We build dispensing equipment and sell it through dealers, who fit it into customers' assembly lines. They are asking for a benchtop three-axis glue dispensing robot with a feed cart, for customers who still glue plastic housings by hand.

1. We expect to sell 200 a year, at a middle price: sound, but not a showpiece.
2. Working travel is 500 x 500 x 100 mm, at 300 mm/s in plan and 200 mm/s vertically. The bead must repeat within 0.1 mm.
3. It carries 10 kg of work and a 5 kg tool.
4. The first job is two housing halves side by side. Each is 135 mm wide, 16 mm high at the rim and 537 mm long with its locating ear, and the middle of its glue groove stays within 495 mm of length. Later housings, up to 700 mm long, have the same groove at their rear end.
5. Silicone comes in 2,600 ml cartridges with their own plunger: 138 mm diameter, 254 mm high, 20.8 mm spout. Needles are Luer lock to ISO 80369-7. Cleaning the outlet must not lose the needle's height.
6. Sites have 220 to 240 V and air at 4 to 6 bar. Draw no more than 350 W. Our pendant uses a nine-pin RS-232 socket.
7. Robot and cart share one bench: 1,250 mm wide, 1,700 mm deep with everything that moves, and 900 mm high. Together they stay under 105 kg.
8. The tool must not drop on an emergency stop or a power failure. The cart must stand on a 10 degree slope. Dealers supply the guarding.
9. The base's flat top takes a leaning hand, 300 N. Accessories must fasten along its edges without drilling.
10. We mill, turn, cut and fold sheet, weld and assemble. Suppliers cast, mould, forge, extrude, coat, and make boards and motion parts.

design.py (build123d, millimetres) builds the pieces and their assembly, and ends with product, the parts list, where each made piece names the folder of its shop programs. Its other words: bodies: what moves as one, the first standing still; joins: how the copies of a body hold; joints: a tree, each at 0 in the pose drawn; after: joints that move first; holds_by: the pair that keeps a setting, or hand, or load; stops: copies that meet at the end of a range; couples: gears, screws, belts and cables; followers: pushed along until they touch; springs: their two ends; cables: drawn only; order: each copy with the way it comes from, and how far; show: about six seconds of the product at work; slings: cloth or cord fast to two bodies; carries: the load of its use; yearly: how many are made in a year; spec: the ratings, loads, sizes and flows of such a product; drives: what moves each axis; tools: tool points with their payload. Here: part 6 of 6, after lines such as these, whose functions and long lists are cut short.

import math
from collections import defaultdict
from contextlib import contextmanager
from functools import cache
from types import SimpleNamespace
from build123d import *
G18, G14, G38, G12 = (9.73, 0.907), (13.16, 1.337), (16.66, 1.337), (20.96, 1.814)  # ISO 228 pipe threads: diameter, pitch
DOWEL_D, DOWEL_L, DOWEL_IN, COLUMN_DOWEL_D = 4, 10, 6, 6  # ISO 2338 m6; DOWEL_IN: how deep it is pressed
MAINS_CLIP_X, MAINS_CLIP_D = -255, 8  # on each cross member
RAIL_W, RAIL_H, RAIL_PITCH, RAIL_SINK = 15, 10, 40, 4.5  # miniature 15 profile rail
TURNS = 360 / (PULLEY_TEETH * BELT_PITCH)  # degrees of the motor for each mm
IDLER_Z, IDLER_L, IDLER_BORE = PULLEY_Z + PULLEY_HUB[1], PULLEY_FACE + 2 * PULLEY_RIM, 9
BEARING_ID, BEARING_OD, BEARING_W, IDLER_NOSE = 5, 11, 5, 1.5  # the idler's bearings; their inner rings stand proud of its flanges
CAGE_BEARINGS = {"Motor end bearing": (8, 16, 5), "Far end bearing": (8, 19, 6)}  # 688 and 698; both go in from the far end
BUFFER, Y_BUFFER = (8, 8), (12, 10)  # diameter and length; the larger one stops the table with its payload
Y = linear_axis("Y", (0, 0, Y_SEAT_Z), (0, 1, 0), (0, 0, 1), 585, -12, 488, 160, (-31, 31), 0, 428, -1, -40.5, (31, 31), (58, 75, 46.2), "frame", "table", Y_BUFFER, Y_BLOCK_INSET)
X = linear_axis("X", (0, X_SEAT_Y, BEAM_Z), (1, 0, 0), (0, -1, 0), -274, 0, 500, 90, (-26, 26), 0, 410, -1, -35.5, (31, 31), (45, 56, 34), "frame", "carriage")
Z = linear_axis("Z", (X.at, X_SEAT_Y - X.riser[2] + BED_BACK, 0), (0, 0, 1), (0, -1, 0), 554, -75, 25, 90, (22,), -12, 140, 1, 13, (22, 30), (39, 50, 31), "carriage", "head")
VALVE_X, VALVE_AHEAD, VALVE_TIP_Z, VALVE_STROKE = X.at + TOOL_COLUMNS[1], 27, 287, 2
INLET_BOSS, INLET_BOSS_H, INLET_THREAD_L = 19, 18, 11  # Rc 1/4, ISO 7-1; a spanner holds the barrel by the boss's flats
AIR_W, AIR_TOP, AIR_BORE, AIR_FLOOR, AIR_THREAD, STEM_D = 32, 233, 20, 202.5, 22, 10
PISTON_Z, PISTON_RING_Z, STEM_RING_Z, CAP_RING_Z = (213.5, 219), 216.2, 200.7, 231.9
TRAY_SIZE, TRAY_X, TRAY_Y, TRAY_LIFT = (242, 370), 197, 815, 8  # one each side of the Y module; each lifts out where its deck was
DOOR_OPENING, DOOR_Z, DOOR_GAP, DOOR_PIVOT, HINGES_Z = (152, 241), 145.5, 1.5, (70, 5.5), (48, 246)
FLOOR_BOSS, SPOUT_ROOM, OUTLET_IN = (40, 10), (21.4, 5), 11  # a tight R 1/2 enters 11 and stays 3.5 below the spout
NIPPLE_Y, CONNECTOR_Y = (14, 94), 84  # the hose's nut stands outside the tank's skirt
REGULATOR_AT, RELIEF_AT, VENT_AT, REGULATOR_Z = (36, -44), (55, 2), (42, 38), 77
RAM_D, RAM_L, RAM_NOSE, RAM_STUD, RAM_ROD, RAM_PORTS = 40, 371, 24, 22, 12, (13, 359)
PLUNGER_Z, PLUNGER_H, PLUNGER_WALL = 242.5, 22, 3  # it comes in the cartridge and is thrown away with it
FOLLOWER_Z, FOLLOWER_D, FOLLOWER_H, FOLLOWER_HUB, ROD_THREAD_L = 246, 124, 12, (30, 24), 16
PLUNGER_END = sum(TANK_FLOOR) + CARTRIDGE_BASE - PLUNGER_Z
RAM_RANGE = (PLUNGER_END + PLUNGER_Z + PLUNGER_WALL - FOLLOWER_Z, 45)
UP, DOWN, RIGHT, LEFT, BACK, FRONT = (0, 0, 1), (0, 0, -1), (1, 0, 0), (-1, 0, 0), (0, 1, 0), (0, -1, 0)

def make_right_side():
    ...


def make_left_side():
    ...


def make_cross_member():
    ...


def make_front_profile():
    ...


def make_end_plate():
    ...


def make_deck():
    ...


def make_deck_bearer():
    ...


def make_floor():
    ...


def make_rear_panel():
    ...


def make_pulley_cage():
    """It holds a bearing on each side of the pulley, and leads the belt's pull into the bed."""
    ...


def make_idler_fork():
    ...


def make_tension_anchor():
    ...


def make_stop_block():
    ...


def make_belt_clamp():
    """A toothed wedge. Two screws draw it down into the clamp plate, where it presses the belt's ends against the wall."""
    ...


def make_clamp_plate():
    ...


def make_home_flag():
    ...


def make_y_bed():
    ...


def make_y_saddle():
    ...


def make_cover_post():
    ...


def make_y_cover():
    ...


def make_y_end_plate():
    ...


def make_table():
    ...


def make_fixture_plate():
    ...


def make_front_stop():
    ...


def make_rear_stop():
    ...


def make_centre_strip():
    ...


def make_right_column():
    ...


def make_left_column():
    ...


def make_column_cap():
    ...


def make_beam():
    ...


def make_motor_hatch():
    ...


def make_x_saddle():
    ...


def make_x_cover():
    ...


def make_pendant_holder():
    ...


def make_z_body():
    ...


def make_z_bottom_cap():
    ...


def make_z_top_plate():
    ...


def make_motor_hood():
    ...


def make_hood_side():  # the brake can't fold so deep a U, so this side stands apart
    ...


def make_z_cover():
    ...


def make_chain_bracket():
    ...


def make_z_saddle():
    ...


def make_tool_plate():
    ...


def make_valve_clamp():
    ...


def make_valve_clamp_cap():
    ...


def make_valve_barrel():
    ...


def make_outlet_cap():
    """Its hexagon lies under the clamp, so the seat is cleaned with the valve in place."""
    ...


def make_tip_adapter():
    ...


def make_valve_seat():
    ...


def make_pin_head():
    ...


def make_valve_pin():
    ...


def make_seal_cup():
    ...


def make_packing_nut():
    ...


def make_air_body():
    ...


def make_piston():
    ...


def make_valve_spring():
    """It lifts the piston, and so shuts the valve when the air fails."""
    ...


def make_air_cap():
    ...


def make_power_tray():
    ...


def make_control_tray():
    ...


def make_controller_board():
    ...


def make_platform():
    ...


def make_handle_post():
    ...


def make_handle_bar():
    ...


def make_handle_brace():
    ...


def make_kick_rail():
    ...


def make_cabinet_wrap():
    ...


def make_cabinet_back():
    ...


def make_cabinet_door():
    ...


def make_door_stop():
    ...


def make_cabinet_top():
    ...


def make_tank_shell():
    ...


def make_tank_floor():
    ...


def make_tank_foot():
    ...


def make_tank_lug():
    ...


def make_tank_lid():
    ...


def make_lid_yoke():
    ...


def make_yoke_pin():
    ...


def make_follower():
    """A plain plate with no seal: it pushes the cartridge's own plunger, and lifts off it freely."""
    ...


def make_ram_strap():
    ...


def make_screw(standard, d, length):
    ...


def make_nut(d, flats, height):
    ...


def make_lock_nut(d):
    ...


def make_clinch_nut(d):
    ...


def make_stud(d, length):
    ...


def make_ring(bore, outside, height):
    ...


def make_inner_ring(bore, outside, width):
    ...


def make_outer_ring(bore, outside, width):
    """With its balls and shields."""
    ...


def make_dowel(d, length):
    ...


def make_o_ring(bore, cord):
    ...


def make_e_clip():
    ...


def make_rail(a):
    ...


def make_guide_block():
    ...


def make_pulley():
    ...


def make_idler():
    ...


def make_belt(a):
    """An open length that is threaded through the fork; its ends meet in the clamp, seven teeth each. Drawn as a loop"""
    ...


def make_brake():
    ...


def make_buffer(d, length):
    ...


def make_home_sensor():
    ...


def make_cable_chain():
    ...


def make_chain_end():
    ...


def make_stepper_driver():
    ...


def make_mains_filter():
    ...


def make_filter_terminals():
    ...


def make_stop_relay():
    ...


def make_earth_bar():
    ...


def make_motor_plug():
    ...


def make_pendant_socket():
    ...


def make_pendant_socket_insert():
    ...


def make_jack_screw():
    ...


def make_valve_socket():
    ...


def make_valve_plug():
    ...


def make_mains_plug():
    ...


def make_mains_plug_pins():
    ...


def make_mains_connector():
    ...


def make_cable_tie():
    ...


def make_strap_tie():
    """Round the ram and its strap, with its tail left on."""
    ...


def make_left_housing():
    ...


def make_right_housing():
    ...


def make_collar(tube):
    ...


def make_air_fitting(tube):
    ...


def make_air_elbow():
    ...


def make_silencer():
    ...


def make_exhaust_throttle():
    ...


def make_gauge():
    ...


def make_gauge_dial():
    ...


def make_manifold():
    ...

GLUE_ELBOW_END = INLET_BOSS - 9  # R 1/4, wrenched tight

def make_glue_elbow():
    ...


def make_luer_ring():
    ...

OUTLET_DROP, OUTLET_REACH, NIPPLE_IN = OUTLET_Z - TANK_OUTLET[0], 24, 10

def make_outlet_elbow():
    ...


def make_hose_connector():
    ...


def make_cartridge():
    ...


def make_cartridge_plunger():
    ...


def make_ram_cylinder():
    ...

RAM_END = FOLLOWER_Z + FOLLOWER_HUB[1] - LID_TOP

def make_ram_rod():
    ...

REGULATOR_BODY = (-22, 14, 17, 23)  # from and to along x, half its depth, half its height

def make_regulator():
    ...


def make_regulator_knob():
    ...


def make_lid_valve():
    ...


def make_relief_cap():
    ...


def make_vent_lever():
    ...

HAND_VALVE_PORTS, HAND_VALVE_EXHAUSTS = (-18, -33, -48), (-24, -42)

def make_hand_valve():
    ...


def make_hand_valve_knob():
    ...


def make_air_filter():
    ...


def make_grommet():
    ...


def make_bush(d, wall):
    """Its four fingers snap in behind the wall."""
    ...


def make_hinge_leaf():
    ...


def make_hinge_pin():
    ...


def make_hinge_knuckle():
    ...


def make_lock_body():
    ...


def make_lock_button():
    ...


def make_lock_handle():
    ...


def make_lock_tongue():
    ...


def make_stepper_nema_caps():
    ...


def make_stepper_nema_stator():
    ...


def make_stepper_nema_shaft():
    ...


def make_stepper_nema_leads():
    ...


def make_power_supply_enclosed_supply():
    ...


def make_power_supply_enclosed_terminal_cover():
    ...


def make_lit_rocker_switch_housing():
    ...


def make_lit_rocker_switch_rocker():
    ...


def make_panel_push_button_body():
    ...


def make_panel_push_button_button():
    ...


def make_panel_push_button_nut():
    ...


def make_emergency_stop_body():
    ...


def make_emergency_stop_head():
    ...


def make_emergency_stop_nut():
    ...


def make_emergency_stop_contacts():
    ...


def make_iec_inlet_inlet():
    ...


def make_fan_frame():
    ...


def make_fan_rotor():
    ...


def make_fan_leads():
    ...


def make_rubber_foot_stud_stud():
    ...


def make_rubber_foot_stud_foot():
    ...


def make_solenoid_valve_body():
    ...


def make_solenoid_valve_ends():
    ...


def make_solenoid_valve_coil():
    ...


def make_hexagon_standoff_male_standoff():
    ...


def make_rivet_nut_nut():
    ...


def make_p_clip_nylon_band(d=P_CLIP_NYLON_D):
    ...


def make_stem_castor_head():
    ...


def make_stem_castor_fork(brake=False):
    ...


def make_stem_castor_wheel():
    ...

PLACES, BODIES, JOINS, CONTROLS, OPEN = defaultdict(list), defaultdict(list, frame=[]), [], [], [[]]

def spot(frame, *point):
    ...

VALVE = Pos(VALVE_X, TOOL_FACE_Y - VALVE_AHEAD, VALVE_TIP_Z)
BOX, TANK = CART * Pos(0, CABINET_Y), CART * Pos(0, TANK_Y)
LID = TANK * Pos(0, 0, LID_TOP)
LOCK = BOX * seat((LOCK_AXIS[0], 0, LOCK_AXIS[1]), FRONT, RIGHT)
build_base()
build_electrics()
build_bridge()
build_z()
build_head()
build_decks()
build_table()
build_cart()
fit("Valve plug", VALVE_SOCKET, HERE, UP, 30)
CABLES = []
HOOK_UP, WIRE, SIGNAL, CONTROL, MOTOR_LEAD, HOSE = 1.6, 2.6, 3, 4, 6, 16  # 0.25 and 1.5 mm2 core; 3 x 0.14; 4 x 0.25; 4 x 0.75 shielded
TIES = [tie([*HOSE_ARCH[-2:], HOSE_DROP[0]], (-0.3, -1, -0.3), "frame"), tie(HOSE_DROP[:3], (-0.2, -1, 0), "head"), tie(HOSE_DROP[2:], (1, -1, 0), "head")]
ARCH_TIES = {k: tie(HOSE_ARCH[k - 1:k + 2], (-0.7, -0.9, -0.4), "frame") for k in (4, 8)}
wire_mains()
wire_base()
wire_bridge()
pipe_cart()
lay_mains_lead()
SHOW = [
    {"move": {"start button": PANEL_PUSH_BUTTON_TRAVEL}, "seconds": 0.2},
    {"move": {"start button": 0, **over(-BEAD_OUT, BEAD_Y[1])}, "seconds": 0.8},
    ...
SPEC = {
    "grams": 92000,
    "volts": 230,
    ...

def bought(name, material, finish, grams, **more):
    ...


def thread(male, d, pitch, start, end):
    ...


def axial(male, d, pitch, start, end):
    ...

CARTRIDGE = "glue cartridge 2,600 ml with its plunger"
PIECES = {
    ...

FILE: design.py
    "Fan leads": {"bought": "axial fan 60 x 60 x 25, 24 V, 38 m3/h", "material": "copper wire in pvc", "finish": "red and black plastic", "grams": 0.17},
    "Power supply": {"bought": "enclosed power supply 24 V 350 W, 14.6 A, 215 x 115 x 30", "material": "aluminium", "finish": "aluminium", "grams": 760, "threads": [{"male": False, "d": 4, "pitch": 0.7, "from": [-75.0, -25.0, 0.0], "to": [-75.0, -25.0, 4.0]}, {"male": False, "d": 4, "pitch": 0.7, "from": [-75.0, 25.0, 0.0], "to": [-75.0, 25.0, 4.0]}, {"male": False, "d": 4, "pitch": 0.7, "from": [75.0, -25.0, 0.0], "to": [75.0, -25.0, 4.0]}, {"male": False, "d": 4, "pitch": 0.7, "from": [75.0, 25.0, 0.0], "to": [75.0, 25.0, 4.0]}]},
    "Power supply terminal cover": {"bought": "enclosed power supply 24 V 350 W, 14.6 A, 215 x 115 x 30", "material": "pc", "finish": "clear", "grams": 2.6},
    "Foot stud": {"bought": "rubber foot with stud 30 x 20, M8 x 20, 39 kg", "material": "zinc steel", "finish": "zinc steel", "grams": 16.27, "threads": [{"male": True, "d": 8, "pitch": 1.25, "from": [0.0, 0.0, 0.0], "to": [0.0, 0.0, 20.0]}]},
    "Foot": {"bought": "rubber foot with stud 30 x 20, M8 x 20, 39 kg", "material": "rubber", "finish": "black rubber", "grams": 12.96},
    "Air elbow": bought("push-in elbow M5 for 4 mm air line", "pbt", "black plastic", 4, threads=[axial(True, 5, 0.8, 0, -4)]),
    "Air elbow collar": bought("push-in elbow M5 for 4 mm air line", "pom", "#1020e0 plastic", 0.2),
    "Air fitting 4": bought("push-in connector G1/8 for 4 mm air line", "brass", "nickel", 14, threads=[axial(True, *G18, 0, -6)]),
    "Air fitting 4 collar": bought("push-in connector G1/8 for 4 mm air line", "pom", "#1020e0 plastic", 0.25),
    "Air fitting 6": bought("push-in connector G1/8 for 6 mm air line", "brass", "nickel", 14, threads=[axial(True, *G18, 0, -6)]),
    "Air fitting 6 collar": bought("push-in connector G1/8 for 6 mm air line", "pom", "#1020e0 plastic", 0.25),
    "Solenoid valve body": {"bought": "pneumatic solenoid valve 5/2, G1/8, 24 V DC", "material": "aluminium", "finish": "aluminium", "grams": 58, "threads": [{"male": False, "d": 9.728, "pitch": 0.907, "from": [-9.5, 13.5, 9.0], "to": [-9.5, 5.5, 9.0]}, {"male": False, "d": 9.728, "pitch": 0.907, "from": [9.5, 13.5, 9.0], "to": [9.5, 5.5, 9.0]}, {"male": False, "d": 9.728, "pitch": 0.907, "from": [0.0, -13.5, 9.0], "to": [0.0, -5.5, 9.0]}, {"male": False, "d": 9.728, "pitch": 0.907, "from": [-16.0, -13.5, 9.0], "to": [-16.0, -5.5, 9.0]}, {"male": False, "d": 9.728, "pitch": 0.907, "from": [16.0, -13.5, 9.0], "to": [16.0, -5.5, 9.0]}]},
    "Solenoid valve ends": {"bought": "pneumatic solenoid valve 5/2, G1/8, 24 V DC", "material": "pa6", "finish": "black plastic", "grams": 8},
    "Solenoid valve coil": {"bought": "pneumatic solenoid valve 5/2, G1/8, 24 V DC", "material": "pa6 over copper", "finish": "black plastic", "grams": 55},
    "Gauge": bought("pressure gauge 40, 0 to 1 MPa, back entry G1/8", "steel", "black paint", 70, threads=[axial(True, *G18, 0, -8)]),
    "Gauge dial": bought("pressure gauge 40, 0 to 1 MPa, back entry G1/8", "ABS", "white plastic", 2),
    "Air manifold": bought("push-in manifold, one to two, for 6 mm air line", "pbt", "grey plastic", 22),
    "Castor head": {"bought": "swivel castor 42 x 20, stem M8 x 15, 62 high, 30 kg", "material": "zinc steel", "finish": "zinc steel", "grams": 34, "threads": [{"male": True, "d": 8, "pitch": 1.25, "from": [0.0, 0.0, 0.0], "to": [0.0, 0.0, 15.0]}]},
    "Braked castor head": {"bought": "swivel castor 42 x 20 with brake, stem M8 x 15, 62 high, 30 kg", "material": "zinc steel", "finish": "zinc steel", "grams": 34, "threads": [{"male": True, "d": 8, "pitch": 1.25, "from": [0.0, 0.0, 0.0], "to": [0.0, 0.0, 15.0]}]},
    "Castor fork": {"bought": "swivel castor 42 x 20, stem M8 x 15, 62 high, 30 kg", "material": "zinc steel", "finish": "black paint", "grams": 57},
    "Braked castor fork": {"bought": "swivel castor 42 x 20 with brake, stem M8 x 15, 62 high, 30 kg", "material": "zinc steel", "finish": "black paint", "grams": 57},
    "Castor wheel": {"bought": "swivel castor 42 x 20, stem M8 x 15, 62 high, 30 kg", "material": "rubber", "finish": "black rubber", "grams": 32},
    "Braked castor wheel": {"bought": "swivel castor 42 x 20 with brake, stem M8 x 15, 62 high, 30 kg", "material": "rubber", "finish": "black rubber", "grams": 32},
    "Silencer": bought("sintered silencer G1/8", "sintered bronze", "brass", 9, threads=[axial(True, *G18, 0, -6)]),
    "Exhaust throttle": bought("exhaust throttle with silencer G1/8", "brass", "brass", 12, threads=[axial(True, *G18, 0, -6)]),
    "Lead clip": {"bought": "nylon P-clip 4 mm, 10 wide, M4, black", "material": "pa6", "finish": "black plastic", "grams": 0.55, "flexible": True},
    "Mains clip": bought("nylon P-clip 8 mm, 10 wide, M4, black", "pa6", "black plastic", 0.75, flexible=True),
    "Rivet nut M4": {"bought": "blind rivet nut M4, reduced head, sheet 0.5-3, steel", "material": "zinc steel", "finish": "zinc steel", "grams": 1.1, "threads": [{"male": False, "d": 4, "pitch": 0.7, "from": [0.0, 0.0, -5.5], "to": [0.0, 0.0, -10.0]}]},
    "Pendant socket": bought("D-sub socket DE-9, solder cups", "steel", "nickel", 4),
    "Pendant socket insert": bought("D-sub socket DE-9, solder cups", "pbt", "#1c66b8 plastic", 3),
    "Jack screw": bought("D-sub jack screw, M3 stud", "brass", "nickel", 1, threads=[axial(True, 3, 0.5, 0, -8)]),
    "Valve socket": bought("GX12 panel socket, 2 pins, 5 A", "zinc", "nickel", 6, threads=[axial(True, 12, 1, 0, -12), axial(True, 12, 1, 2, 7)]),
    "Valve socket nut": bought("GX12 panel socket, 2 pins, 5 A", "brass", "nickel", 1.5, threads=[axial(False, 12, 1, 0, 2.5)]),
    "Valve plug": bought("GX12 cable plug, 2 pins, keyed, 5 A", "zinc", "nickel", 10, threads=[axial(False, 12, 1, 2.5, 7)]),
    "Stepper driver": bought("microstepping driver, 20 to 50 V, 4.2 A peak", "aluminium", "black paint", 230),
    "Mains filter": bought("mains filter 250 V 6 A", "steel", "nickel", 104),
    "Mains filter terminals": bought("mains filter 250 V 6 A", "pbt", "black plastic", 3),
    "Toothed washer": bought("toothed lock washer DIN 6798 A, M4", "spring steel", "zinc steel", 0.14),
    "Fan screw": bought("self-tapping fan screw 5 x 8", "steel", "nickel", 1.8, threads=[axial(True, 5, -1.6, 0, -8)]),
    "Bush 9 x 6": bought("nylon snap bush for a 9 mm hole in a 6 mm wall", "pa6", "black plastic", 0.3),
    "Bush 9 x 7": bought("nylon snap bush for a 9 mm hole in a 7 mm wall", "pa6", "black plastic", 0.3),
    "Bush 22 x 3": bought("nylon snap bush for a 22 mm hole in a 3 mm wall", "pa6", "black plastic", 0.7),
    "Bush 22 x 4": bought("nylon snap bush for a 22 mm hole in a 4 mm wall", "pa6", "black plastic", 0.7),
    "Bush 22 x 5": bought("nylon snap bush for a 22 mm hole in a 5 mm wall", "pa6", "black plastic", 0.7),
    "Stop relay": bought("power relay, flange mount, 2 NO 30 A, coil 24 V 1.7 W", "pbt", "black plastic", 85),
    "Mains relay": bought("power relay, flange mount, 2 NO 30 A, coil 230 V 4 VA", "pbt", "black plastic", 85),
    "Earth bar": bought("brass earth bar, 8 ways", "brass", "brass", 38),
    "Earth terminal": bought("ring terminal M4 for the earth wire", "copper", "tin", 0.25),
    "Tray standoff": {"bought": "STANDOFF M4x8"},
    "Board post": {"bought": "male-female hexagon standoff M3 x 10 + 6, 5.5 across flats, brass", "material": "brass", "finish": "brass", "grams": 2.23, "threads": [{"male": True, "d": 3, "pitch": 0.5, "from": [0.0, 0.0, -0.75], "to": [0.0, 0.0, -6.0]}, {"male": False, "d": 3, "pitch": 0.5, "from": [0.0, 0.0, 10.0], "to": [0.0, 0.0, 4.0]}]},
    "Mains plug": bought("three-pin plug of the mains lead, 10 A", "pvc", "black plastic", 35),
    "Mains plug pins": bought("three-pin plug of the mains lead, 10 A", "brass", "nickel", 5),
    "Mains connector": bought("C13 connector of the mains lead, 10 A", "pvc", "black plastic", 30),
    "Left housing": bought("workpiece: moulded housing, left half", "ABS", "#dfe3ea plastic", 280, prop=True),
    "Right housing": bought("workpiece: moulded housing, right half", "ABS", "#dfe3ea plastic", 280, prop=True),
    "Pin O-ring": {"bought": "ORING 4x2", "material": "rubber FKM"},
    "Piston O-ring": {"bought": "ORING 16x2", "material": "rubber FKM"},
    "Stem O-ring": {"bought": "ORING 7x1.5", "material": "rubber FKM"},
    "Cap O-ring": {"bought": "ORING 19x1.5", "material": "rubber FKM"},
    "Lid O-ring": {"bought": "ORING 134x4", "material": "rubber FKM"},
    "Rod O-ring": {"bought": "ORING 12x2", "material": "rubber FKM"},
    "Spout O-ring": {"bought": "ORING 20x3", "material": "rubber FKM"},
    "Tip O-ring": {"bought": "ORING 7.5x1.5", "material": "rubber FKM"},
    "Glue elbow": bought("compression elbow R1/4 for 16 mm hose", "brass", "nickel", 60, threads=[thread(True, *G14, (GLUE_ELBOW_END, 0, 0), (INLET_BOSS, 0, 0))]),
    "Luer lock ring": bought("Luer lock ring ISO 80369-7, threaded for a needle's lugs, for an 8 mm spigot", "stainless steel 303", "stainless steel", 2.5),
    "Outlet elbow": bought("street elbow R1/2 to Rp3/8", "brass", "nickel", 130, threads=[axial(True, *G12, 0, OUTLET_IN), thread(False, *G38, (0, OUTLET_REACH, -OUTLET_DROP), (0, OUTLET_REACH - NIPPLE_IN - 3, -OUTLET_DROP))]),
    "Outlet nipple": bought("pipe nipple R3/8 x 80", "stainless steel 304", "stainless steel", 65, threads=[axial(True, *G38, z, z + NIPPLE_IN) for z in (0, CONNECTOR_Y - NIPPLE_Y[0])]),
    "Hose connector": bought("compression connector Rp3/8 for 16 mm hose", "brass", "nickel", 55, threads=[axial(False, *G38, 0, NIPPLE_IN + 3)]),
    "Cartridge": bought(CARTRIDGE, "HDPE", "white plastic", 250, prop=True),
    "Cartridge plunger": bought(CARTRIDGE, "HDPE", "white plastic", 55),
    "Ram cylinder": bought("round air cylinder 32 x 225, double acting, 480 N at 6 bar", "aluminium", "aluminium", 480, threads=[axial(True, RAM_NOSE, 1.5, 0, -14), axial(True, RAM_STUD, 1.5, RAM_L, RAM_L + 23), *[thread(False, *G18, (0, RAM_D / 2 - 2, z), (0, RAM_D / 2 - 10, z)) for z in RAM_PORTS]]),
    "Ram rod": bought("round air cylinder 32 x 225, double acting, 480 N at 6 bar", "steel", "chrome", 320, threads=[axial(True, 10, 1.25, RAM_END, RAM_END - ROD_THREAD_L)]),
    "Ram nut": bought("thin nut M22 x 1.5", "steel", "zinc steel", 22, threads=[axial(False, RAM_STUD, 1.5, 0, 6)]),
    "Regulator": bought("air pressure regulator R1/4 with swivel union, 0 to 7 bar", "aluminium", "#d4d5d6 paint", 330, threads=[axial(True, *G14, 0, -9), thread(False, 8, 1.25, (REGULATOR_BODY[1] + 64, 0, REGULATOR_Z), (REGULATOR_BODY[1] + 44, 0, REGULATOR_Z)), axial(False, *G18, REGULATOR_Z + REGULATOR_BODY[3], REGULATOR_Z + REGULATOR_BODY[3] - 11), thread(False, *G18, (0, -REGULATOR_BODY[2], REGULATOR_Z - 6), (0, 8 - REGULATOR_BODY[2], REGULATOR_Z - 6)), thread(False, *G18, (REGULATOR_BODY[0], 0, REGULATOR_Z), (REGULATOR_BODY[0] + 8, 0, REGULATOR_Z))]),
    "Regulator knob": bought("air pressure regulator R1/4 with swivel union, 0 to 7 bar", "ABS", "#0a62f5 plastic", 35, threads=[axial(True, 8, 1.25, 0, -14)]),
    "Relief valve": bought("relief valve R1/4, 7 bar", "brass", "brass", 35, threads=[axial(True, *G14, 0, -9), axial(True, *G14, 8, 16)]),
    "Relief valve cap": bought("relief valve R1/4, 7 bar", "pa6", "#8c1420 plastic", 6, threads=[axial(False, *G14, 10, 16)]),
    "Vent valve": bought("vent cock R1/4", "brass", "brass", 35, threads=[axial(True, *G14, 0, -9)]),
    "Vent valve lever": bought("vent cock R1/4", "pa6", "#b01420 plastic", 5),
    "Hand valve": bought("push-pull air valve 5/2 with push-in ports, panel mount", "aluminium", "aluminium", 90, threads=[axial(True, 14, 1, 0, 11), *[thread(False, *G18, (0, -16, z), (0, -8, z)) for z in HAND_VALVE_EXHAUSTS]]),
    "Hand valve nut": bought("push-pull air valve 5/2 with push-in ports, panel mount", "brass", "nickel", 4, threads=[axial(False, 14, 1, 0, 4)]),
    "Hand valve knob": bought("push-pull air valve 5/2 with push-in ports, panel mount", "pa6", "black plastic", 6),
    "Air filter": bought("filter-regulator with bracket, rear air plug and 6 mm push-in outlet, 0 to 8 bar", "aluminium", "grey paint", 190),
    "Grommet": bought("rubber grommet for a 25 mm hole in 1.5 mm sheet", "rubber", "black rubber", 2),
    "Hinge leaf": bought("concealed weld-on cabinet hinge", "mild steel S235", "white paint", 9),
    "Hinge pin": bought("concealed weld-on cabinet hinge", "mild steel S235", "zinc steel", 2),
    "Hinge knuckle": bought("concealed weld-on cabinet hinge", "mild steel S235", "white paint", 6),
    "Lock body": bought("push-button panel lock 21 x 79 with cam", "zinc", "#5f86a8 paint", 45, threads=[axial(True, 16, 1, 0, -10)]),
    "Lock button": bought("push-button panel lock 21 x 79 with cam", "ABS", "#8c1420 plastic", 1),
    "Lock handle": bought("push-button panel lock 21 x 79 with cam", "zinc", "#5f86a8 paint", 12, threads=[axial(False, 4, 0.7, -12.1, -3.1)]),
    "Lock body nut": bought("push-button panel lock 21 x 79 with cam", "steel", "zinc steel", 3, threads=[axial(False, 16, 1, 0, 3)]),
    "Lock tongue": bought("push-button panel lock 21 x 79 with cam", "steel", "zinc steel", 16),
    "Cable tie": bought("cable tie 3.6 x 100", "pa6", "black plastic", 0.4, flexible=True),
    "Strap tie": bought("cable tie 3.6 x 250", "pa6", "black plastic", 1, flexible=True),
    "Yoke clip": {"bought": "DIN6799 7"},
    "Lock nut M3": {"bought": "ISO10511 M3"},
    "Lock nut M4": {"bought": "ISO10511 M4"},
    "Lock nut M5": {"bought": "ISO7040 M5"},
    "Lock nut M6": {"bought": "ISO7040 M6"},
    "Lock nut M8": {"bought": "ISO7040 M8"},
    "Clinch nut M3": {"bought": "CLINCH M3"},
    "Clinch nut M4": {"bought": "CLINCH M4"},
    "Stud M3x8": {"bought": "STUD M3x8"},
    "Stud M3x25": {"bought": "STUD M3x25"},
    "Stud M4x10": {"bought": "STUD M4x10"},
    "Nut M4": {"bought": "ISO4032 M4"},
    "Washer M5": {"bought": "ISO7089 M5"},
    "Button screw M3x6": {"bought": "ISO7380 M3x6", "finish": "stainless steel"},
    "Button screw M3x8": {"bought": "ISO7380 M3x8", "finish": "stainless steel"},
    "Button screw M3x10": {"bought": "ISO7380 M3x10", "finish": "stainless steel"},
    "Button screw M3x30": {"bought": "ISO7380 M3x30", "finish": "stainless steel"},
    "Button screw M4x6": {"bought": "ISO7380 M4x6", "finish": "stainless steel"},
    "Button screw M4x8": {"bought": "ISO7380 M4x8", "finish": "stainless steel"},
    "Button screw M4x10": {"bought": "ISO7380 M4x10", "finish": "stainless steel"},
    "Button screw M4x12": {"bought": "ISO7380 M4x12", "finish": "stainless steel"},
    "Button screw M4x16": {"bought": "ISO7380 M4x16", "finish": "stainless steel"},
    "Button screw M5x10": {"bought": "ISO7380 M5x10", "finish": "stainless steel"},
    "Button screw M5x12": {"bought": "ISO7380 M5x12", "finish": "stainless steel"},
    "Cap screw M3x8": {"bought": "ISO4762 M3x8", "finish": "blackened steel"},
    "Cap screw M3x12": {"bought": "ISO4762 M3x12", "finish": "blackened steel"},
    "Cap screw M3x30": {"bought": "ISO4762 M3x30", "finish": "blackened steel"},
    "Cap screw M4x8": {"bought": "ISO4762 M4x8", "finish": "blackened steel"},
    "Cap screw M4x10": {"bought": "ISO4762 M4x10", "finish": "blackened steel"},
    "Cap screw M4x12": {"bought": "ISO4762 M4x12", "finish": "blackened steel"},
    "Cap screw M4x16": {"bought": "ISO4762 M4x16", "finish": "blackened steel"},
    "Cap screw M4x20": {"bought": "ISO4762 M4x20", "finish": "blackened steel"},
    "Cap screw M4x25": {"bought": "ISO4762 M4x25", "finish": "blackened steel"},
    "Cap screw M5x16": {"bought": "ISO4762 M5x16", "finish": "blackened steel"},
    "Cap screw M5x20": {"bought": "ISO4762 M5x20", "finish": "blackened steel"},
    "Cap screw M5x25": {"bought": "ISO4762 M5x25", "finish": "blackened steel"},
    "Cap screw M6x16": {"bought": "ISO4762 M6x16", "finish": "blackened steel"},
    "Cap screw M6x20": {"bought": "ISO4762 M6x20", "finish": "blackened steel"},
    "Cap screw M6x30": {"bought": "ISO4762 M6x30", "finish": "blackened steel"},
    "Cap screw M8x20": {"bought": "ISO4762 M8x20", "finish": "blackened steel"},
    "Cap screw M8x25": {"bought": "ISO4762 M8x25", "finish": "blackened steel"},
    "Countersunk screw M3x10": {"bought": "ISO10642 M3x10", "finish": "stainless steel"},
    "Countersunk screw M4x16": {"bought": "ISO10642 M4x16", "finish": "stainless steel"},
    "Set screw M4x4": {"bought": "ISO4026 M4x4", "finish": "stainless steel"},
}


def copies(name, piece):
    return [place * piece for place in PLACES[name]]


if __name__ == "__main__":
    assembly = Compound(children=[
        PLACES["Left side"][0] * make_left_side(),  # Left side-1
        PLACES["Right side"][0] * make_right_side(),  # Right side-1
        PLACES["Front profile"][0] * make_front_profile(),  # Front profile-1
        PLACES["Y bed"][0] * make_y_bed(),  # Y bed-1
        PLACES["Y cover"][0] * make_y_cover(),  # Y cover-1
        PLACES["Left column"][0] * make_left_column(),  # Left column-1
        PLACES["Right column"][0] * make_right_column(),  # Right column-1
        PLACES["Beam"][0] * make_beam(),  # Beam-1
        PLACES["X cover"][0] * make_x_cover(),  # X cover-1
        PLACES["Z body"][0] * make_z_body(),  # Z body-1
        PLACES["Z cover"][0] * make_z_cover(),  # Z cover-1
        *copies("Cross member", make_cross_member()),  # Cross member
        PLACES["Y saddle"][0] * make_y_saddle(),  # Y saddle-1
        PLACES["X saddle"][0] * make_x_saddle(),  # X saddle-1
        PLACES["Z saddle"][0] * make_z_saddle(),  # Z saddle-1
        *copies("Cover post", make_cover_post()),  # Cover post
        PLACES["Table"][0] * make_table(),  # Table-1
        *copies("Pulley cage", make_pulley_cage()),  # Pulley cage
        *copies("Idler fork", make_idler_fork()),  # Idler fork
        *copies("Tension anchor", make_tension_anchor()),  # Tension anchor
        *copies("Stop block", make_stop_block()),  # Stop block
        *copies("Belt clamp", make_belt_clamp()),  # Belt clamp
        PLACES["Z bottom cap"][0] * make_z_bottom_cap(),  # Z bottom cap-1
        PLACES["Z top plate"][0] * make_z_top_plate(),  # Z top plate-1
        PLACES["Tool plate"][0] * make_tool_plate(),  # Tool plate-1
        PLACES["Valve clamp"][0] * make_valve_clamp(),  # Valve clamp-1
        PLACES["Valve clamp cap"][0] * make_valve_clamp_cap(),  # Valve clamp cap-1
        *copies("Lid yoke", make_lid_yoke()),  # Lid yoke
        *copies("End plate", make_end_plate()),  # End plate
        *copies("Y end plate", make_y_end_plate()),  # Y end plate
        *copies("Column cap", make_column_cap()),  # Column cap
        PLACES["Chain bracket"][0] * make_chain_bracket(),  # Chain bracket-1
        *copies("Clamp plate", make_clamp_plate()),  # Clamp plate
        *copies("Deck", make_deck()),  # Deck
        *copies("Deck bearer", make_deck_bearer()),  # Deck bearer
        PLACES["Power tray"][0] * make_power_tray(),  # Power tray-1
        PLACES["Control tray"][0] * make_control_tray(),  # Control tray-1
        PLACES["Floor"][0] * make_floor(),  # Floor-1
        *copies("Home flag", make_home_flag()),  # Home flag
        PLACES["Rear panel"][0] * make_rear_panel(),  # Rear panel-1
        PLACES["Motor hatch"][0] * make_motor_hatch(),  # Motor hatch-1
        PLACES["Motor hood"][0] * make_motor_hood(),  # Motor hood-1
        PLACES["Hood side"][0] * make_hood_side(),  # Hood side-1
        PLACES["Pendant holder"][0] * make_pendant_holder(),  # Pendant holder-1
        PLACES["Cabinet wrap"][0] * make_cabinet_wrap(),  # Cabinet wrap-1
        PLACES["Cabinet back"][0] * make_cabinet_back(),  # Cabinet back-1
        PLACES["Cabinet door"][0] * make_cabinet_door(),  # Cabinet door-1
        PLACES["Door stop"][0] * make_door_stop(),  # Door stop-1
        PLACES["Fixture plate"][0] * make_fixture_plate(),  # Fixture plate-1
        *copies("Front stop", make_front_stop()),  # Front stop
        *copies("Rear stop", make_rear_stop()),  # Rear stop
        PLACES["Centre strip"][0] * make_centre_strip(),  # Centre strip-1
        PLACES["Controller board"][0] * make_controller_board(),  # Controller board-1
        PLACES["Valve barrel"][0] * make_valve_barrel(),  # Valve barrel-1
        PLACES["Outlet cap"][0] * make_outlet_cap(),  # Outlet cap-1
        PLACES["Air body"][0] * make_air_body(),  # Air body-1
        PLACES["Air cap"][0] * make_air_cap(),  # Air cap-1
        PLACES["Tip adapter"][0] * make_tip_adapter(),  # Tip adapter-1
        PLACES["Valve pin"][0] * make_valve_pin(),  # Valve pin-1
        PLACES["Pin head"][0] * make_pin_head(),  # Pin head-1
        PLACES["Piston"][0] * make_piston(),  # Piston-1
        PLACES["Valve spring"][0] * make_valve_spring(),  # Valve spring-1
        *copies("Yoke pin", make_yoke_pin()),  # Yoke pin
        PLACES["Packing nut"][0] * make_packing_nut(),  # Packing nut-1
        PLACES["Valve seat"][0] * make_valve_seat(),  # Valve seat-1
        *copies("Seal cup", make_seal_cup()),  # Seal cup
        PLACES["Platform"][0] * make_platform(),  # Platform-1
        *copies("Handle post", make_handle_post()),  # Handle post
        PLACES["Handle bar"][0] * make_handle_bar(),  # Handle bar-1
        *copies("Handle brace", make_handle_brace()),  # Handle brace
        PLACES["Tank shell"][0] * make_tank_shell(),  # Tank shell-1
        PLACES["Tank floor"][0] * make_tank_floor(),  # Tank floor-1
        *copies("Tank foot", make_tank_foot()),  # Tank foot
        *copies("Tank lug", make_tank_lug()),  # Tank lug
        PLACES["Kick rail"][0] * make_kick_rail(),  # Kick rail-1
        PLACES["Cabinet top"][0] * make_cabinet_top(),  # Cabinet top-1
        PLACES["Tank lid"][0] * make_tank_lid(),  # Tank lid-1
        PLACES["Follower"][0] * make_follower(),  # Follower-1
        PLACES["Ram strap"][0] * make_ram_strap(),  # Ram strap-1
        *copies("Y rail", make_rail(Y)),  # Y rail
        *copies("Y guide block", make_guide_block()),  # Y guide block
        PLACES["Y belt"][0] * make_belt(Y),  # Y belt-1
        *copies("X rail", make_rail(X)),  # X rail
        *copies("X guide block", make_guide_block()),  # X guide block
        PLACES["X belt"][0] * make_belt(X),  # X belt-1
        PLACES["Z rail"][0] * make_rail(Z),  # Z rail-1
        *copies("Z guide block", make_guide_block()),  # Z guide block
        PLACES["Z belt"][0] * make_belt(Z),  # Z belt-1
        *copies("Motor stator", make_stepper_nema_stator()),  # Motor stator
        PLACES["Z motor stator"][0] * make_stepper_nema_stator(),  # Z motor stator-1
        *copies("Motor caps", make_stepper_nema_caps()),  # Motor caps
        PLACES["Z motor caps"][0] * make_stepper_nema_caps(),  # Z motor caps-1
        *copies("Motor leads", make_stepper_nema_leads()),  # Motor leads
        PLACES["Z motor leads"][0] * make_stepper_nema_leads(),  # Z motor leads-1
        *copies("Motor plug", make_motor_plug()),  # Motor plug
        PLACES["Z motor plug"][0] * make_motor_plug(),  # Z motor plug-1
        *copies("Motor shaft", make_stepper_nema_shaft()),  # Motor shaft
        PLACES["Z motor shaft"][0] * make_stepper_nema_shaft(),  # Z motor shaft-1
        PLACES["Z motor brake"][0] * make_brake(),  # Z motor brake-1
        *copies("Pulley", make_pulley()),  # Pulley
        *copies("Motor end bearing inner ring", make_inner_ring(*CAGE_BEARINGS["Motor end bearing"])),  # Motor end bearing inner ring
        *copies("Motor end bearing outer ring", make_outer_ring(*CAGE_BEARINGS["Motor end bearing"])),  # Motor end bearing outer ring
        *copies("Far end bearing inner ring", make_inner_ring(*CAGE_BEARINGS["Far end bearing"])),  # Far end bearing inner ring
        *copies("Far end bearing outer ring", make_outer_ring(*CAGE_BEARINGS["Far end bearing"])),  # Far end bearing outer ring
        *copies("Idler", make_idler()),  # Idler
        *copies("Idler bearing inner ring", make_ring(BEARING_ID, 6.9, BEARING_W + IDLER_NOSE)),  # Idler bearing inner ring
        *copies("Idler bearing outer ring", make_ring(7, BEARING_OD, BEARING_W)),  # Idler bearing outer ring
        *copies("Idler spacer", make_ring(BEARING_ID + 0.1, 6.8, IDLER_L - 2 * BEARING_W)),  # Idler spacer
        *copies("Idler pin", make_dowel(BEARING_ID, 32)),  # Idler pin
        *copies("Dowel", make_dowel(DOWEL_D, DOWEL_L)),  # Dowel
        *copies("Column dowel", make_dowel(COLUMN_DOWEL_D, 16)),  # Column dowel
        *copies("Buffer", make_buffer(*BUFFER)),  # Buffer
        *copies("Y buffer", make_buffer(*Y_BUFFER)),  # Y buffer
        *copies("Home sensor", make_home_sensor()),  # Home sensor
        PLACES["Cable chain"][0] * make_cable_chain(),  # Cable chain-1
        PLACES["Chain end"][0] * make_chain_end(),  # Chain end-1
        *copies("Button body", make_panel_push_button_body()),  # Button body
        *copies("Button nut", make_panel_push_button_nut()),  # Button nut
        PLACES["Start button"][0] * make_panel_push_button_button(),  # Start button-1
        PLACES["Reset button"][0] * make_panel_push_button_button(),  # Reset button-1
        PLACES["Glue button"][0] * make_panel_push_button_button(),  # Glue button-1
        PLACES["Stop button body"][0] * make_emergency_stop_body(),  # Stop button body-1
        PLACES["Stop button head"][0] * make_emergency_stop_head(),  # Stop button head-1
        PLACES["Stop button nut"][0] * make_emergency_stop_nut(),  # Stop button nut-1
        PLACES["Stop button contacts"][0] * make_emergency_stop_contacts(),  # Stop button contacts-1
        PLACES["Mains switch"][0] * make_lit_rocker_switch_housing(),  # Mains switch-1
        PLACES["Mains switch rocker"][0] * make_lit_rocker_switch_rocker(),  # Mains switch rocker-1
        PLACES["Mains inlet"][0] * make_iec_inlet_inlet(),  # Mains inlet-1
        PLACES["Fan frame"][0] * make_fan_frame(),  # Fan frame-1
        PLACES["Fan rotor"][0] * make_fan_rotor(),  # Fan rotor-1
        PLACES["Fan leads"][0] * make_fan_leads(),  # Fan leads-1
        PLACES["Power supply"][0] * make_power_supply_enclosed_supply(),  # Power supply-1
        PLACES["Power supply terminal cover"][0] * make_power_supply_enclosed_terminal_cover(),  # Power supply terminal cover-1
        *copies("Foot stud", make_rubber_foot_stud_stud()),  # Foot stud
        *copies("Foot", make_rubber_foot_stud_foot()),  # Foot
        *copies("Air elbow", make_air_elbow()),  # Air elbow
        *copies("Air elbow collar", make_collar(4)),  # Air elbow collar
        *copies("Air fitting 4", make_air_fitting(4)),  # Air fitting 4

        *copies("Air fitting 4 collar", make_collar(4)),  # Air fitting 4 collar
        *copies("Air fitting 6", make_air_fitting(6)),  # Air fitting 6
        *copies("Air fitting 6 collar", make_collar(6)),  # Air fitting 6 collar
        PLACES["Solenoid valve body"][0] * make_solenoid_valve_body(),  # Solenoid valve body-1
        PLACES["Solenoid valve ends"][0] * make_solenoid_valve_ends(),  # Solenoid valve ends-1
        PLACES["Solenoid valve coil"][0] * make_solenoid_valve_coil(),  # Solenoid valve coil-1
        PLACES["Gauge"][0] * make_gauge(),  # Gauge-1
        PLACES["Gauge dial"][0] * make_gauge_dial(),  # Gauge dial-1
        PLACES["Air manifold"][0] * make_manifold(),  # Air manifold-1
        *copies("Castor head", make_stem_castor_head()),  # Castor head
        *copies("Braked castor head", make_stem_castor_head()),  # Braked castor head
        *copies("Castor fork", make_stem_castor_fork()),  # Castor fork
        *copies("Braked castor fork", make_stem_castor_fork(brake=True)),  # Braked castor fork
        *copies("Castor wheel", make_stem_castor_wheel()),  # Castor wheel
        *copies("Braked castor wheel", make_stem_castor_wheel()),  # Braked castor wheel
        *copies("Silencer", make_silencer()),  # Silencer
        *copies("Exhaust throttle", make_exhaust_throttle()),  # Exhaust throttle
        PLACES["Lead clip"][0] * make_p_clip_nylon_band(CONTROL),  # Lead clip-1
        *copies("Mains clip", make_p_clip_nylon_band(MAINS_CLIP_D)),  # Mains clip
        *copies("Rivet nut M4", make_rivet_nut_nut()),  # Rivet nut M4
        PLACES["Pendant socket"][0] * make_pendant_socket(),  # Pendant socket-1
        PLACES["Pendant socket insert"][0] * make_pendant_socket_insert(),  # Pendant socket insert-1
        *copies("Jack screw", make_jack_screw()),  # Jack screw
        PLACES["Valve socket"][0] * make_valve_socket(),  # Valve socket-1
        PLACES["Valve socket nut"][0] * make_nut(12, 15, 2.5),  # Valve socket nut-1
        PLACES["Valve plug"][0] * make_valve_plug(),  # Valve plug-1
        *copies("Stepper driver", make_stepper_driver()),  # Stepper driver
        PLACES["Mains filter"][0] * make_mains_filter(),  # Mains filter-1
        *copies("Mains filter terminals", make_filter_terminals()),  # Mains filter terminals
        *copies("Toothed washer", make_ring(4.3, 8, 0.5)),  # Toothed washer
        *copies("Fan screw", make_screw("ISO7380", 5, 8)),  # Fan screw
        *copies("Bush 9 x 6", make_bush(9, 6)),  # Bush 9 x 6
        PLACES["Bush 9 x 7"][0] * make_bush(9, 7),  # Bush 9 x 7-1
        PLACES["Bush 22 x 3"][0] * make_bush(22, 3),  # Bush 22 x 3-1
        PLACES["Bush 22 x 4"][0] * make_bush(22, 4),  # Bush 22 x 4-1
        *copies("Bush 22 x 5", make_bush(22, 5)),  # Bush 22 x 5
        PLACES["Stop relay"][0] * make_stop_relay(),  # Stop relay-1
        PLACES["Mains relay"][0] * make_stop_relay(),  # Mains relay-1
        PLACES["Earth bar"][0] * make_earth_bar(),  # Earth bar-1
        *copies("Earth terminal", make_ring(4.3, 8, 0.8)),  # Earth terminal
        *copies("Tray standoff", make_ring(4, 7.1, TRAY_LIFT)),  # Tray standoff
        *copies("Board post", make_hexagon_standoff_male_standoff()),  # Board post
        PLACES["Mains plug"][0] * make_mains_plug(),  # Mains plug-1
        PLACES["Mains plug pins"][0] * make_mains_plug_pins(),  # Mains plug pins-1
        PLACES["Mains connector"][0] * make_mains_connector(),  # Mains connector-1
        PLACES["Left housing"][0] * make_left_housing(),  # Left housing-1
        PLACES["Right housing"][0] * make_right_housing(),  # Right housing-1
        *copies("Pin O-ring", make_o_ring(4, 2)),  # Pin O-ring
        PLACES["Piston O-ring"][0] * make_o_ring(16, 2),  # Piston O-ring-1
        PLACES["Stem O-ring"][0] * make_o_ring(7, 1.5),  # Stem O-ring-1
        PLACES["Cap O-ring"][0] * make_o_ring(19, 1.5),  # Cap O-ring-1
        PLACES["Lid O-ring"][0] * make_o_ring(134, 4),  # Lid O-ring-1
        PLACES["Rod O-ring"][0] * make_o_ring(12, 2),  # Rod O-ring-1
        PLACES["Spout O-ring"][0] * make_o_ring(20, 3),  # Spout O-ring-1
        PLACES["Tip O-ring"][0] * make_o_ring(7.5, 1.5),  # Tip O-ring-1
        PLACES["Glue elbow"][0] * make_glue_elbow(),  # Glue elbow-1
        PLACES["Luer lock ring"][0] * make_luer_ring(),  # Luer lock ring-1
        PLACES["Outlet elbow"][0] * make_outlet_elbow(),  # Outlet elbow-1
        PLACES["Outlet nipple"][0] * make_ring(12, G38[0], NIPPLE_Y[1] - NIPPLE_Y[0]),  # Outlet nipple-1
        PLACES["Hose connector"][0] * make_hose_connector(),  # Hose connector-1
        PLACES["Cartridge"][0] * make_cartridge(),  # Cartridge-1
        PLACES["Cartridge plunger"][0] * make_cartridge_plunger(),  # Cartridge plunger-1
        PLACES["Ram cylinder"][0] * make_ram_cylinder(),  # Ram cylinder-1
        PLACES["Ram rod"][0] * make_ram_rod(),  # Ram rod-1
        PLACES["Ram nut"][0] * make_nut(RAM_STUD, 32, 6),  # Ram nut-1
        PLACES["Regulator"][0] * make_regulator(),  # Regulator-1
        PLACES["Regulator knob"][0] * make_regulator_knob(),  # Regulator knob-1
        PLACES["Relief valve"][0] * make_lid_valve(),  # Relief valve-1
        PLACES["Relief valve cap"][0] * make_relief_cap(),  # Relief valve cap-1
        PLACES["Vent valve"][0] * make_lid_valve(),  # Vent valve-1
        PLACES["Vent valve lever"][0] * make_vent_lever(),  # Vent valve lever-1
        PLACES["Hand valve"][0] * make_hand_valve(),  # Hand valve-1
        PLACES["Hand valve nut"][0] * make_nut(14, 17, 4),  # Hand valve nut-1
        PLACES["Hand valve knob"][0] * make_hand_valve_knob(),  # Hand valve knob-1
        PLACES["Air filter"][0] * make_air_filter(),  # Air filter-1
        *copies("Grommet", make_grommet()),  # Grommet
        *copies("Hinge leaf", make_hinge_leaf()),  # Hinge leaf
        *copies("Hinge pin", make_hinge_pin()),  # Hinge pin
        *copies("Hinge knuckle", make_hinge_knuckle()),  # Hinge knuckle
        PLACES["Lock body"][0] * make_lock_body(),  # Lock body-1
        PLACES["Lock button"][0] * make_lock_button(),  # Lock button-1
        PLACES["Lock handle"][0] * make_lock_handle(),  # Lock handle-1
        PLACES["Lock body nut"][0] * make_nut(16, 19, 3),  # Lock body nut-1
        PLACES["Lock tongue"][0] * make_lock_tongue(),  # Lock tongue-1
        *copies("Cable tie", make_cable_tie()),  # Cable tie
        PLACES["Strap tie"][0] * make_strap_tie(),  # Strap tie-1
        *copies("Yoke clip", make_e_clip()),  # Yoke clip
        *copies("Lock nut M3", make_lock_nut(3)),  # Lock nut M3
        PLACES["Lock nut M4"][0] * make_lock_nut(4),  # Lock nut M4-1
        *copies("Lock nut M5", make_lock_nut(5)),  # Lock nut M5
        *copies("Lock nut M6", make_lock_nut(6)),  # Lock nut M6
        *copies("Lock nut M8", make_lock_nut(8)),  # Lock nut M8
        *copies("Clinch nut M3", make_clinch_nut(3)),  # Clinch nut M3
        *copies("Clinch nut M4", make_clinch_nut(4)),  # Clinch nut M4
        *copies("Stud M3x8", make_stud(3, 8)),  # Stud M3x8
        *copies("Stud M3x25", make_stud(3, 25)),  # Stud M3x25
        *copies("Stud M4x10", make_stud(4, 10)),  # Stud M4x10
        *copies("Nut M4", make_nut(4, 7, 3.2)),  # Nut M4
        *copies("Washer M5", make_ring(5.3, 10, 1)),  # Washer M5
        *copies("Button screw M3x6", make_screw("ISO7380", 3, 6)),  # Button screw M3x6
        *copies("Button screw M3x8", make_screw("ISO7380", 3, 8)),  # Button screw M3x8
        *copies("Button screw M3x10", make_screw("ISO7380", 3, 10)),  # Button screw M3x10
        *copies("Button screw M3x30", make_screw("ISO7380", 3, 30)),  # Button screw M3x30
        *copies("Button screw M4x6", make_screw("ISO7380", 4, 6)),  # Button screw M4x6
        *copies("Button screw M4x8", make_screw("ISO7380", 4, 8)),  # Button screw M4x8
        *copies("Button screw M4x10", make_screw("ISO7380", 4, 10)),  # Button screw M4x10
        *copies("Button screw M4x12", make_screw("ISO7380", 4, 12)),  # Button screw M4x12
        *copies("Button screw M4x16", make_screw("ISO7380", 4, 16)),  # Button screw M4x16
        PLACES["Button screw M5x10"][0] * make_screw("ISO7380", 5, 10),  # Button screw M5x10-1
        *copies("Button screw M5x12", make_screw("ISO7380", 5, 12)),  # Button screw M5x12
        *copies("Cap screw M3x8", make_screw("ISO4762", 3, 8)),  # Cap screw M3x8
        *copies("Cap screw M3x12", make_screw("ISO4762", 3, 12)),  # Cap screw M3x12
        *copies("Cap screw M3x30", make_screw("ISO4762", 3, 30)),  # Cap screw M3x30
        *copies("Cap screw M4x8", make_screw("ISO4762", 4, 8)),  # Cap screw M4x8
        *copies("Cap screw M4x10", make_screw("ISO4762", 4, 10)),  # Cap screw M4x10
        *copies("Cap screw M4x12", make_screw("ISO4762", 4, 12)),  # Cap screw M4x12
        *copies("Cap screw M4x16", make_screw("ISO4762", 4, 16)),  # Cap screw M4x16
        *copies("Cap screw M4x20", make_screw("ISO4762", 4, 20)),  # Cap screw M4x20
        *copies("Cap screw M4x25", make_screw("ISO4762", 4, 25)),  # Cap screw M4x25
        *copies("Cap screw M5x16", make_screw("ISO4762", 5, 16)),  # Cap screw M5x16
        *copies("Cap screw M5x20", make_screw("ISO4762", 5, 20)),  # Cap screw M5x20
        *copies("Cap screw M5x25", make_screw("ISO4762", 5, 25)),  # Cap screw M5x25
        *copies("Cap screw M6x16", make_screw("ISO4762", 6, 16)),  # Cap screw M6x16
        *copies("Cap screw M6x20", make_screw("ISO4762", 6, 20)),  # Cap screw M6x20
        *copies("Cap screw M6x30", make_screw("ISO4762", 6, 30)),  # Cap screw M6x30
        *copies("Cap screw M8x20", make_screw("ISO4762", 8, 20)),  # Cap screw M8x20
        *copies("Cap screw M8x25", make_screw("ISO4762", 8, 25)),  # Cap screw M8x25
        *copies("Countersunk screw M3x10", make_screw("ISO10642", 3, 10)),  # Countersunk screw M3x10
        *copies("Countersunk screw M4x16", make_screw("ISO10642", 4, 16)),  # Countersunk screw M4x16
        *copies("Set screw M4x4", make_screw("ISO4026", 4, 4)),  # Set screw M4x4
    ])

AXES = (Y, X, Z)
product = {
    "name": "Benchtop three-axis glue dispensing robot with feed cart",
    "yearly": 200,
    "pieces": PIECES,
    "bodies": dict(BODIES),
    "joins": JOINS,
    "joints": [
        *[{"name": a.name, "type": "slide", "on": a.on, "moves": a.moves, "at": spot(a.frame, a.at, a.rails[0], RAIL_H), "axis": a.along, "range": [a.low, a.high]} for a in AXES],
        *[{"name": f"{a.name} {part}", "type": "hinge", "on": a.on, "moves": f"{a.name} {part}", "at": spot(at, 0, 0, 0), "axis": a.up} for a in AXES for part, at in (("rotor", a.motor_at), ("idler", a.idler_at))],
        {"name": "valve", "type": "slide", "on": "head", "moves": "pin", "at": spot(VALVE, 0, 0, PISTON_RING_Z), "axis": DOWN, "range": [0, VALVE_STROKE]},
        {"name": "ram", "type": "slide", "on": "frame", "moves": "follower", "at": spot(LID, 0, 0, 0), "axis": UP, "range": RAM_RANGE},
        {"name": "plunger", "type": "slide", "on": "frame", "moves": "plunger", "at": spot(TANK, 0, 0, PLUNGER_Z), "axis": UP, "range": [PLUNGER_END, 0], "holds_by": "load"},
        {"name": "door", "type": "hinge", "on": "frame", "moves": "door", "at": spot(BOX, *DOOR_PIVOT, DOOR_Z), "axis": UP, "range": [0, 95], "after": {"latch": 90}, "holds_by": ["Lock tongue-1", "Cabinet wrap-1"]},
        # The bought lock's stops are inside it, and its button must let the handle out before it turns
        {"name": "latch", "type": "hinge", "on": "door", "moves": "latch", "at": spot(LOCK, 0, 0, 0), "axis": FRONT, "range": [0, 90], "holds_by": ["Lock handle-1", "Lock body-1"]},
        # Springs and detents inside the bought controls hold them, and the stop button lets go by a twist
        *CONTROLS,
    ],
    "stops": [
        {"joint": "valve", "at": 0, "between": ["Pin head-1", "Valve seat-1"]},
        {"joint": "valve", "at": VALVE_STROKE, "between": ["Piston-1", "Air body-1"]},
        *[{"joint": "ram", "at": end, "between": ["Ram rod-1", "Ram cylinder-1"]} for end in RAM_RANGE],
        {"joint": "plunger", "at": PLUNGER_END, "between": ["Cartridge plunger-1", "Cartridge-1"]},
        {"joint": "door", "at": 0, "between": ["Cabinet door-1", "Door stop-1"]},
        {"joint": "door", "at": 95, "between": ["Cabinet door-1", "Cabinet wrap-1"]},
    ],
    "couples": [
        *[{"follows": f"{a.name} rotor", "drive": a.name, "ratio": -TURNS, "between": [a.pulley, a.clamp], "belt": a.loop} for a in AXES],
        *[{"follows": f"{a.name} idler", "drive": f"{a.name} rotor", "between": [a.wheel, a.pulley], "belt": a.loop} for a in AXES],
    ],
    # The glue under the plunger keeps it up against the follower
    "followers": [{"joint": "plunger", "between": ["Cartridge plunger-1", "Follower-1"], "toward": 1}],
    "springs": [{"copy": "Valve spring-1", "from": ["head", spot(VALVE, 0, 0, AIR_FLOOR)], "to": ["pin", spot(VALVE, 0, 0, PISTON_Z[0])]}],
    "slings": [["Cable chain-1", "frame", "carriage"]],
    "drives": [
        # Half of 1.9 N m on a pulley of 9.55 mm radius gives 99 N; the peak is what the belt carries. With its payload Y asks 70 N at 3 m/s2, X 35 N,
        # and Z 63 N at rest and 70 N at 1 m/s2. The Z brake holds 209 N.
        *[{"joint": a.name, "by": [a.stator, a.shaft], "rated": 99, "peak": 165, "speed": 200 if a is Z else 300, "brake": a is Z} for a in AXES],
        # Air at 4 and at 6 bar, on the piston less its rod. With no air the spring's 55 N hold the valve shut, against 22 N from glue at 7 bar.
        # The tank's air on the cartridge's plunger drives the glue. The ram, worked by the hand valve and slowed by its exhaust throttles, keeps the plunger square
        # and lifts the follower off it. It runs on the tank's own air, so it is dead whenever the gauge reads zero and the lid may be opened.
        {"joint": "valve", "by": ["Air body-1", "Piston-1"], "rated": 94, "peak": 141, "speed": 100},
        {"joint": "ram", "by": ["Ram cylinder-1", "Ram rod-1"], "rated": 276, "peak": 415, "speed": 50},
    ],
    "tools": [{"on": "Tip adapter-1", "at": spot(VALVE, 0, 0, 0), "payload_kg": 5}],
    "carries": [{"on": ["Fixture plate-1"], "newtons": 100}],
    # Rails: mains 230 V 1.8 A, from the inlet (fuse T 4 A) through the two-pole rocker switch and the filter to the supply, by 1.5 mm2 cores in sleeving.
    #        Earth: from the inlet to the earth bar on the frame, and from a way of its own to the rear panel, the power tray, the filter, the front profile and each deck.
    #        The motor leads' shields bond the axes. The cart has 24 V only. The mains relay's coil hangs on the supply's mains terminals.
    #        24 V 14.6 A from the supply: to the board (fuse 2 A, draws 0.75 A) and to both poles of the stop relay (30 A).
    #        Switched 24 V: pole 1 to the three drivers (3 x 2.8 A at most, 1.5 mm2 each), pole 2 back to the board (fuse 1 A), then through the stop button
    #        and the mains relay's contact (plug "mains") to valve and brake (0.5 A).
    #        5 V 3 A from the board's LM2596 for the step signals and the pendant; 3.3 V 0.8 A from its AMS1117 for the processor.
    # Y, X, Z motor (2.8 A): each its own 4.2 A driver, by a shielded 4 x 0.75 mm2 lead; step, direction and enable from the board's "step" plugs by 4 x 0.25 mm2.
    #        The Y lead stays in the base; X climbs the left column into the beam; Z goes on through the cable chain. The axes run open loop, with no encoders.
    # Z brake (0.38 A): plug "brake", 2 x 0.25 mm2 through the chain. Home sensors (15 mA each): the isolated "home" inputs, 3 x 0.14 mm2 beside the motor leads.
    # Solenoid valve (0.1 A): plug "valve" to the GX12 socket in the rear panel, and a two-core lead from its plug to the cart. Fan (0.08 A): plug "fan".
    # Start, reset and glue buttons: isolated inputs, a pair each. Pendant: RS-232 and 5 V from plug "pendant" to the DE-9 socket.
    # Stop button: 4 wires to plug "stop". One contact cuts the brake and the valve at once; a 22 V clamp lets the brake bite in about 25 ms. The other tells the processor
    #        and cuts the stop relay's coil (plug "relay", 2 x 0.25 mm2), which capacitors hold for 0.15 s more: the drives hold the head until the brake has it, and then go dead.
    #        If the mains fail, the mains relay drops the brake while the supply still holds up.
    # The board's plugs are keyed by series and size: JST XA 2, 3 and 4 for brake, relay and stop; Molex SPOX 2, 3 and 4 for valve, mains and pendant; Molex KK 2 for the fan;
    #        JST XH 2, 3 and 4 for the buttons, the home sensors and the step leads.
    "cables": CABLES,
    "order": OPEN[0],
    "show": SHOW,
    "spec": SPEC,
}
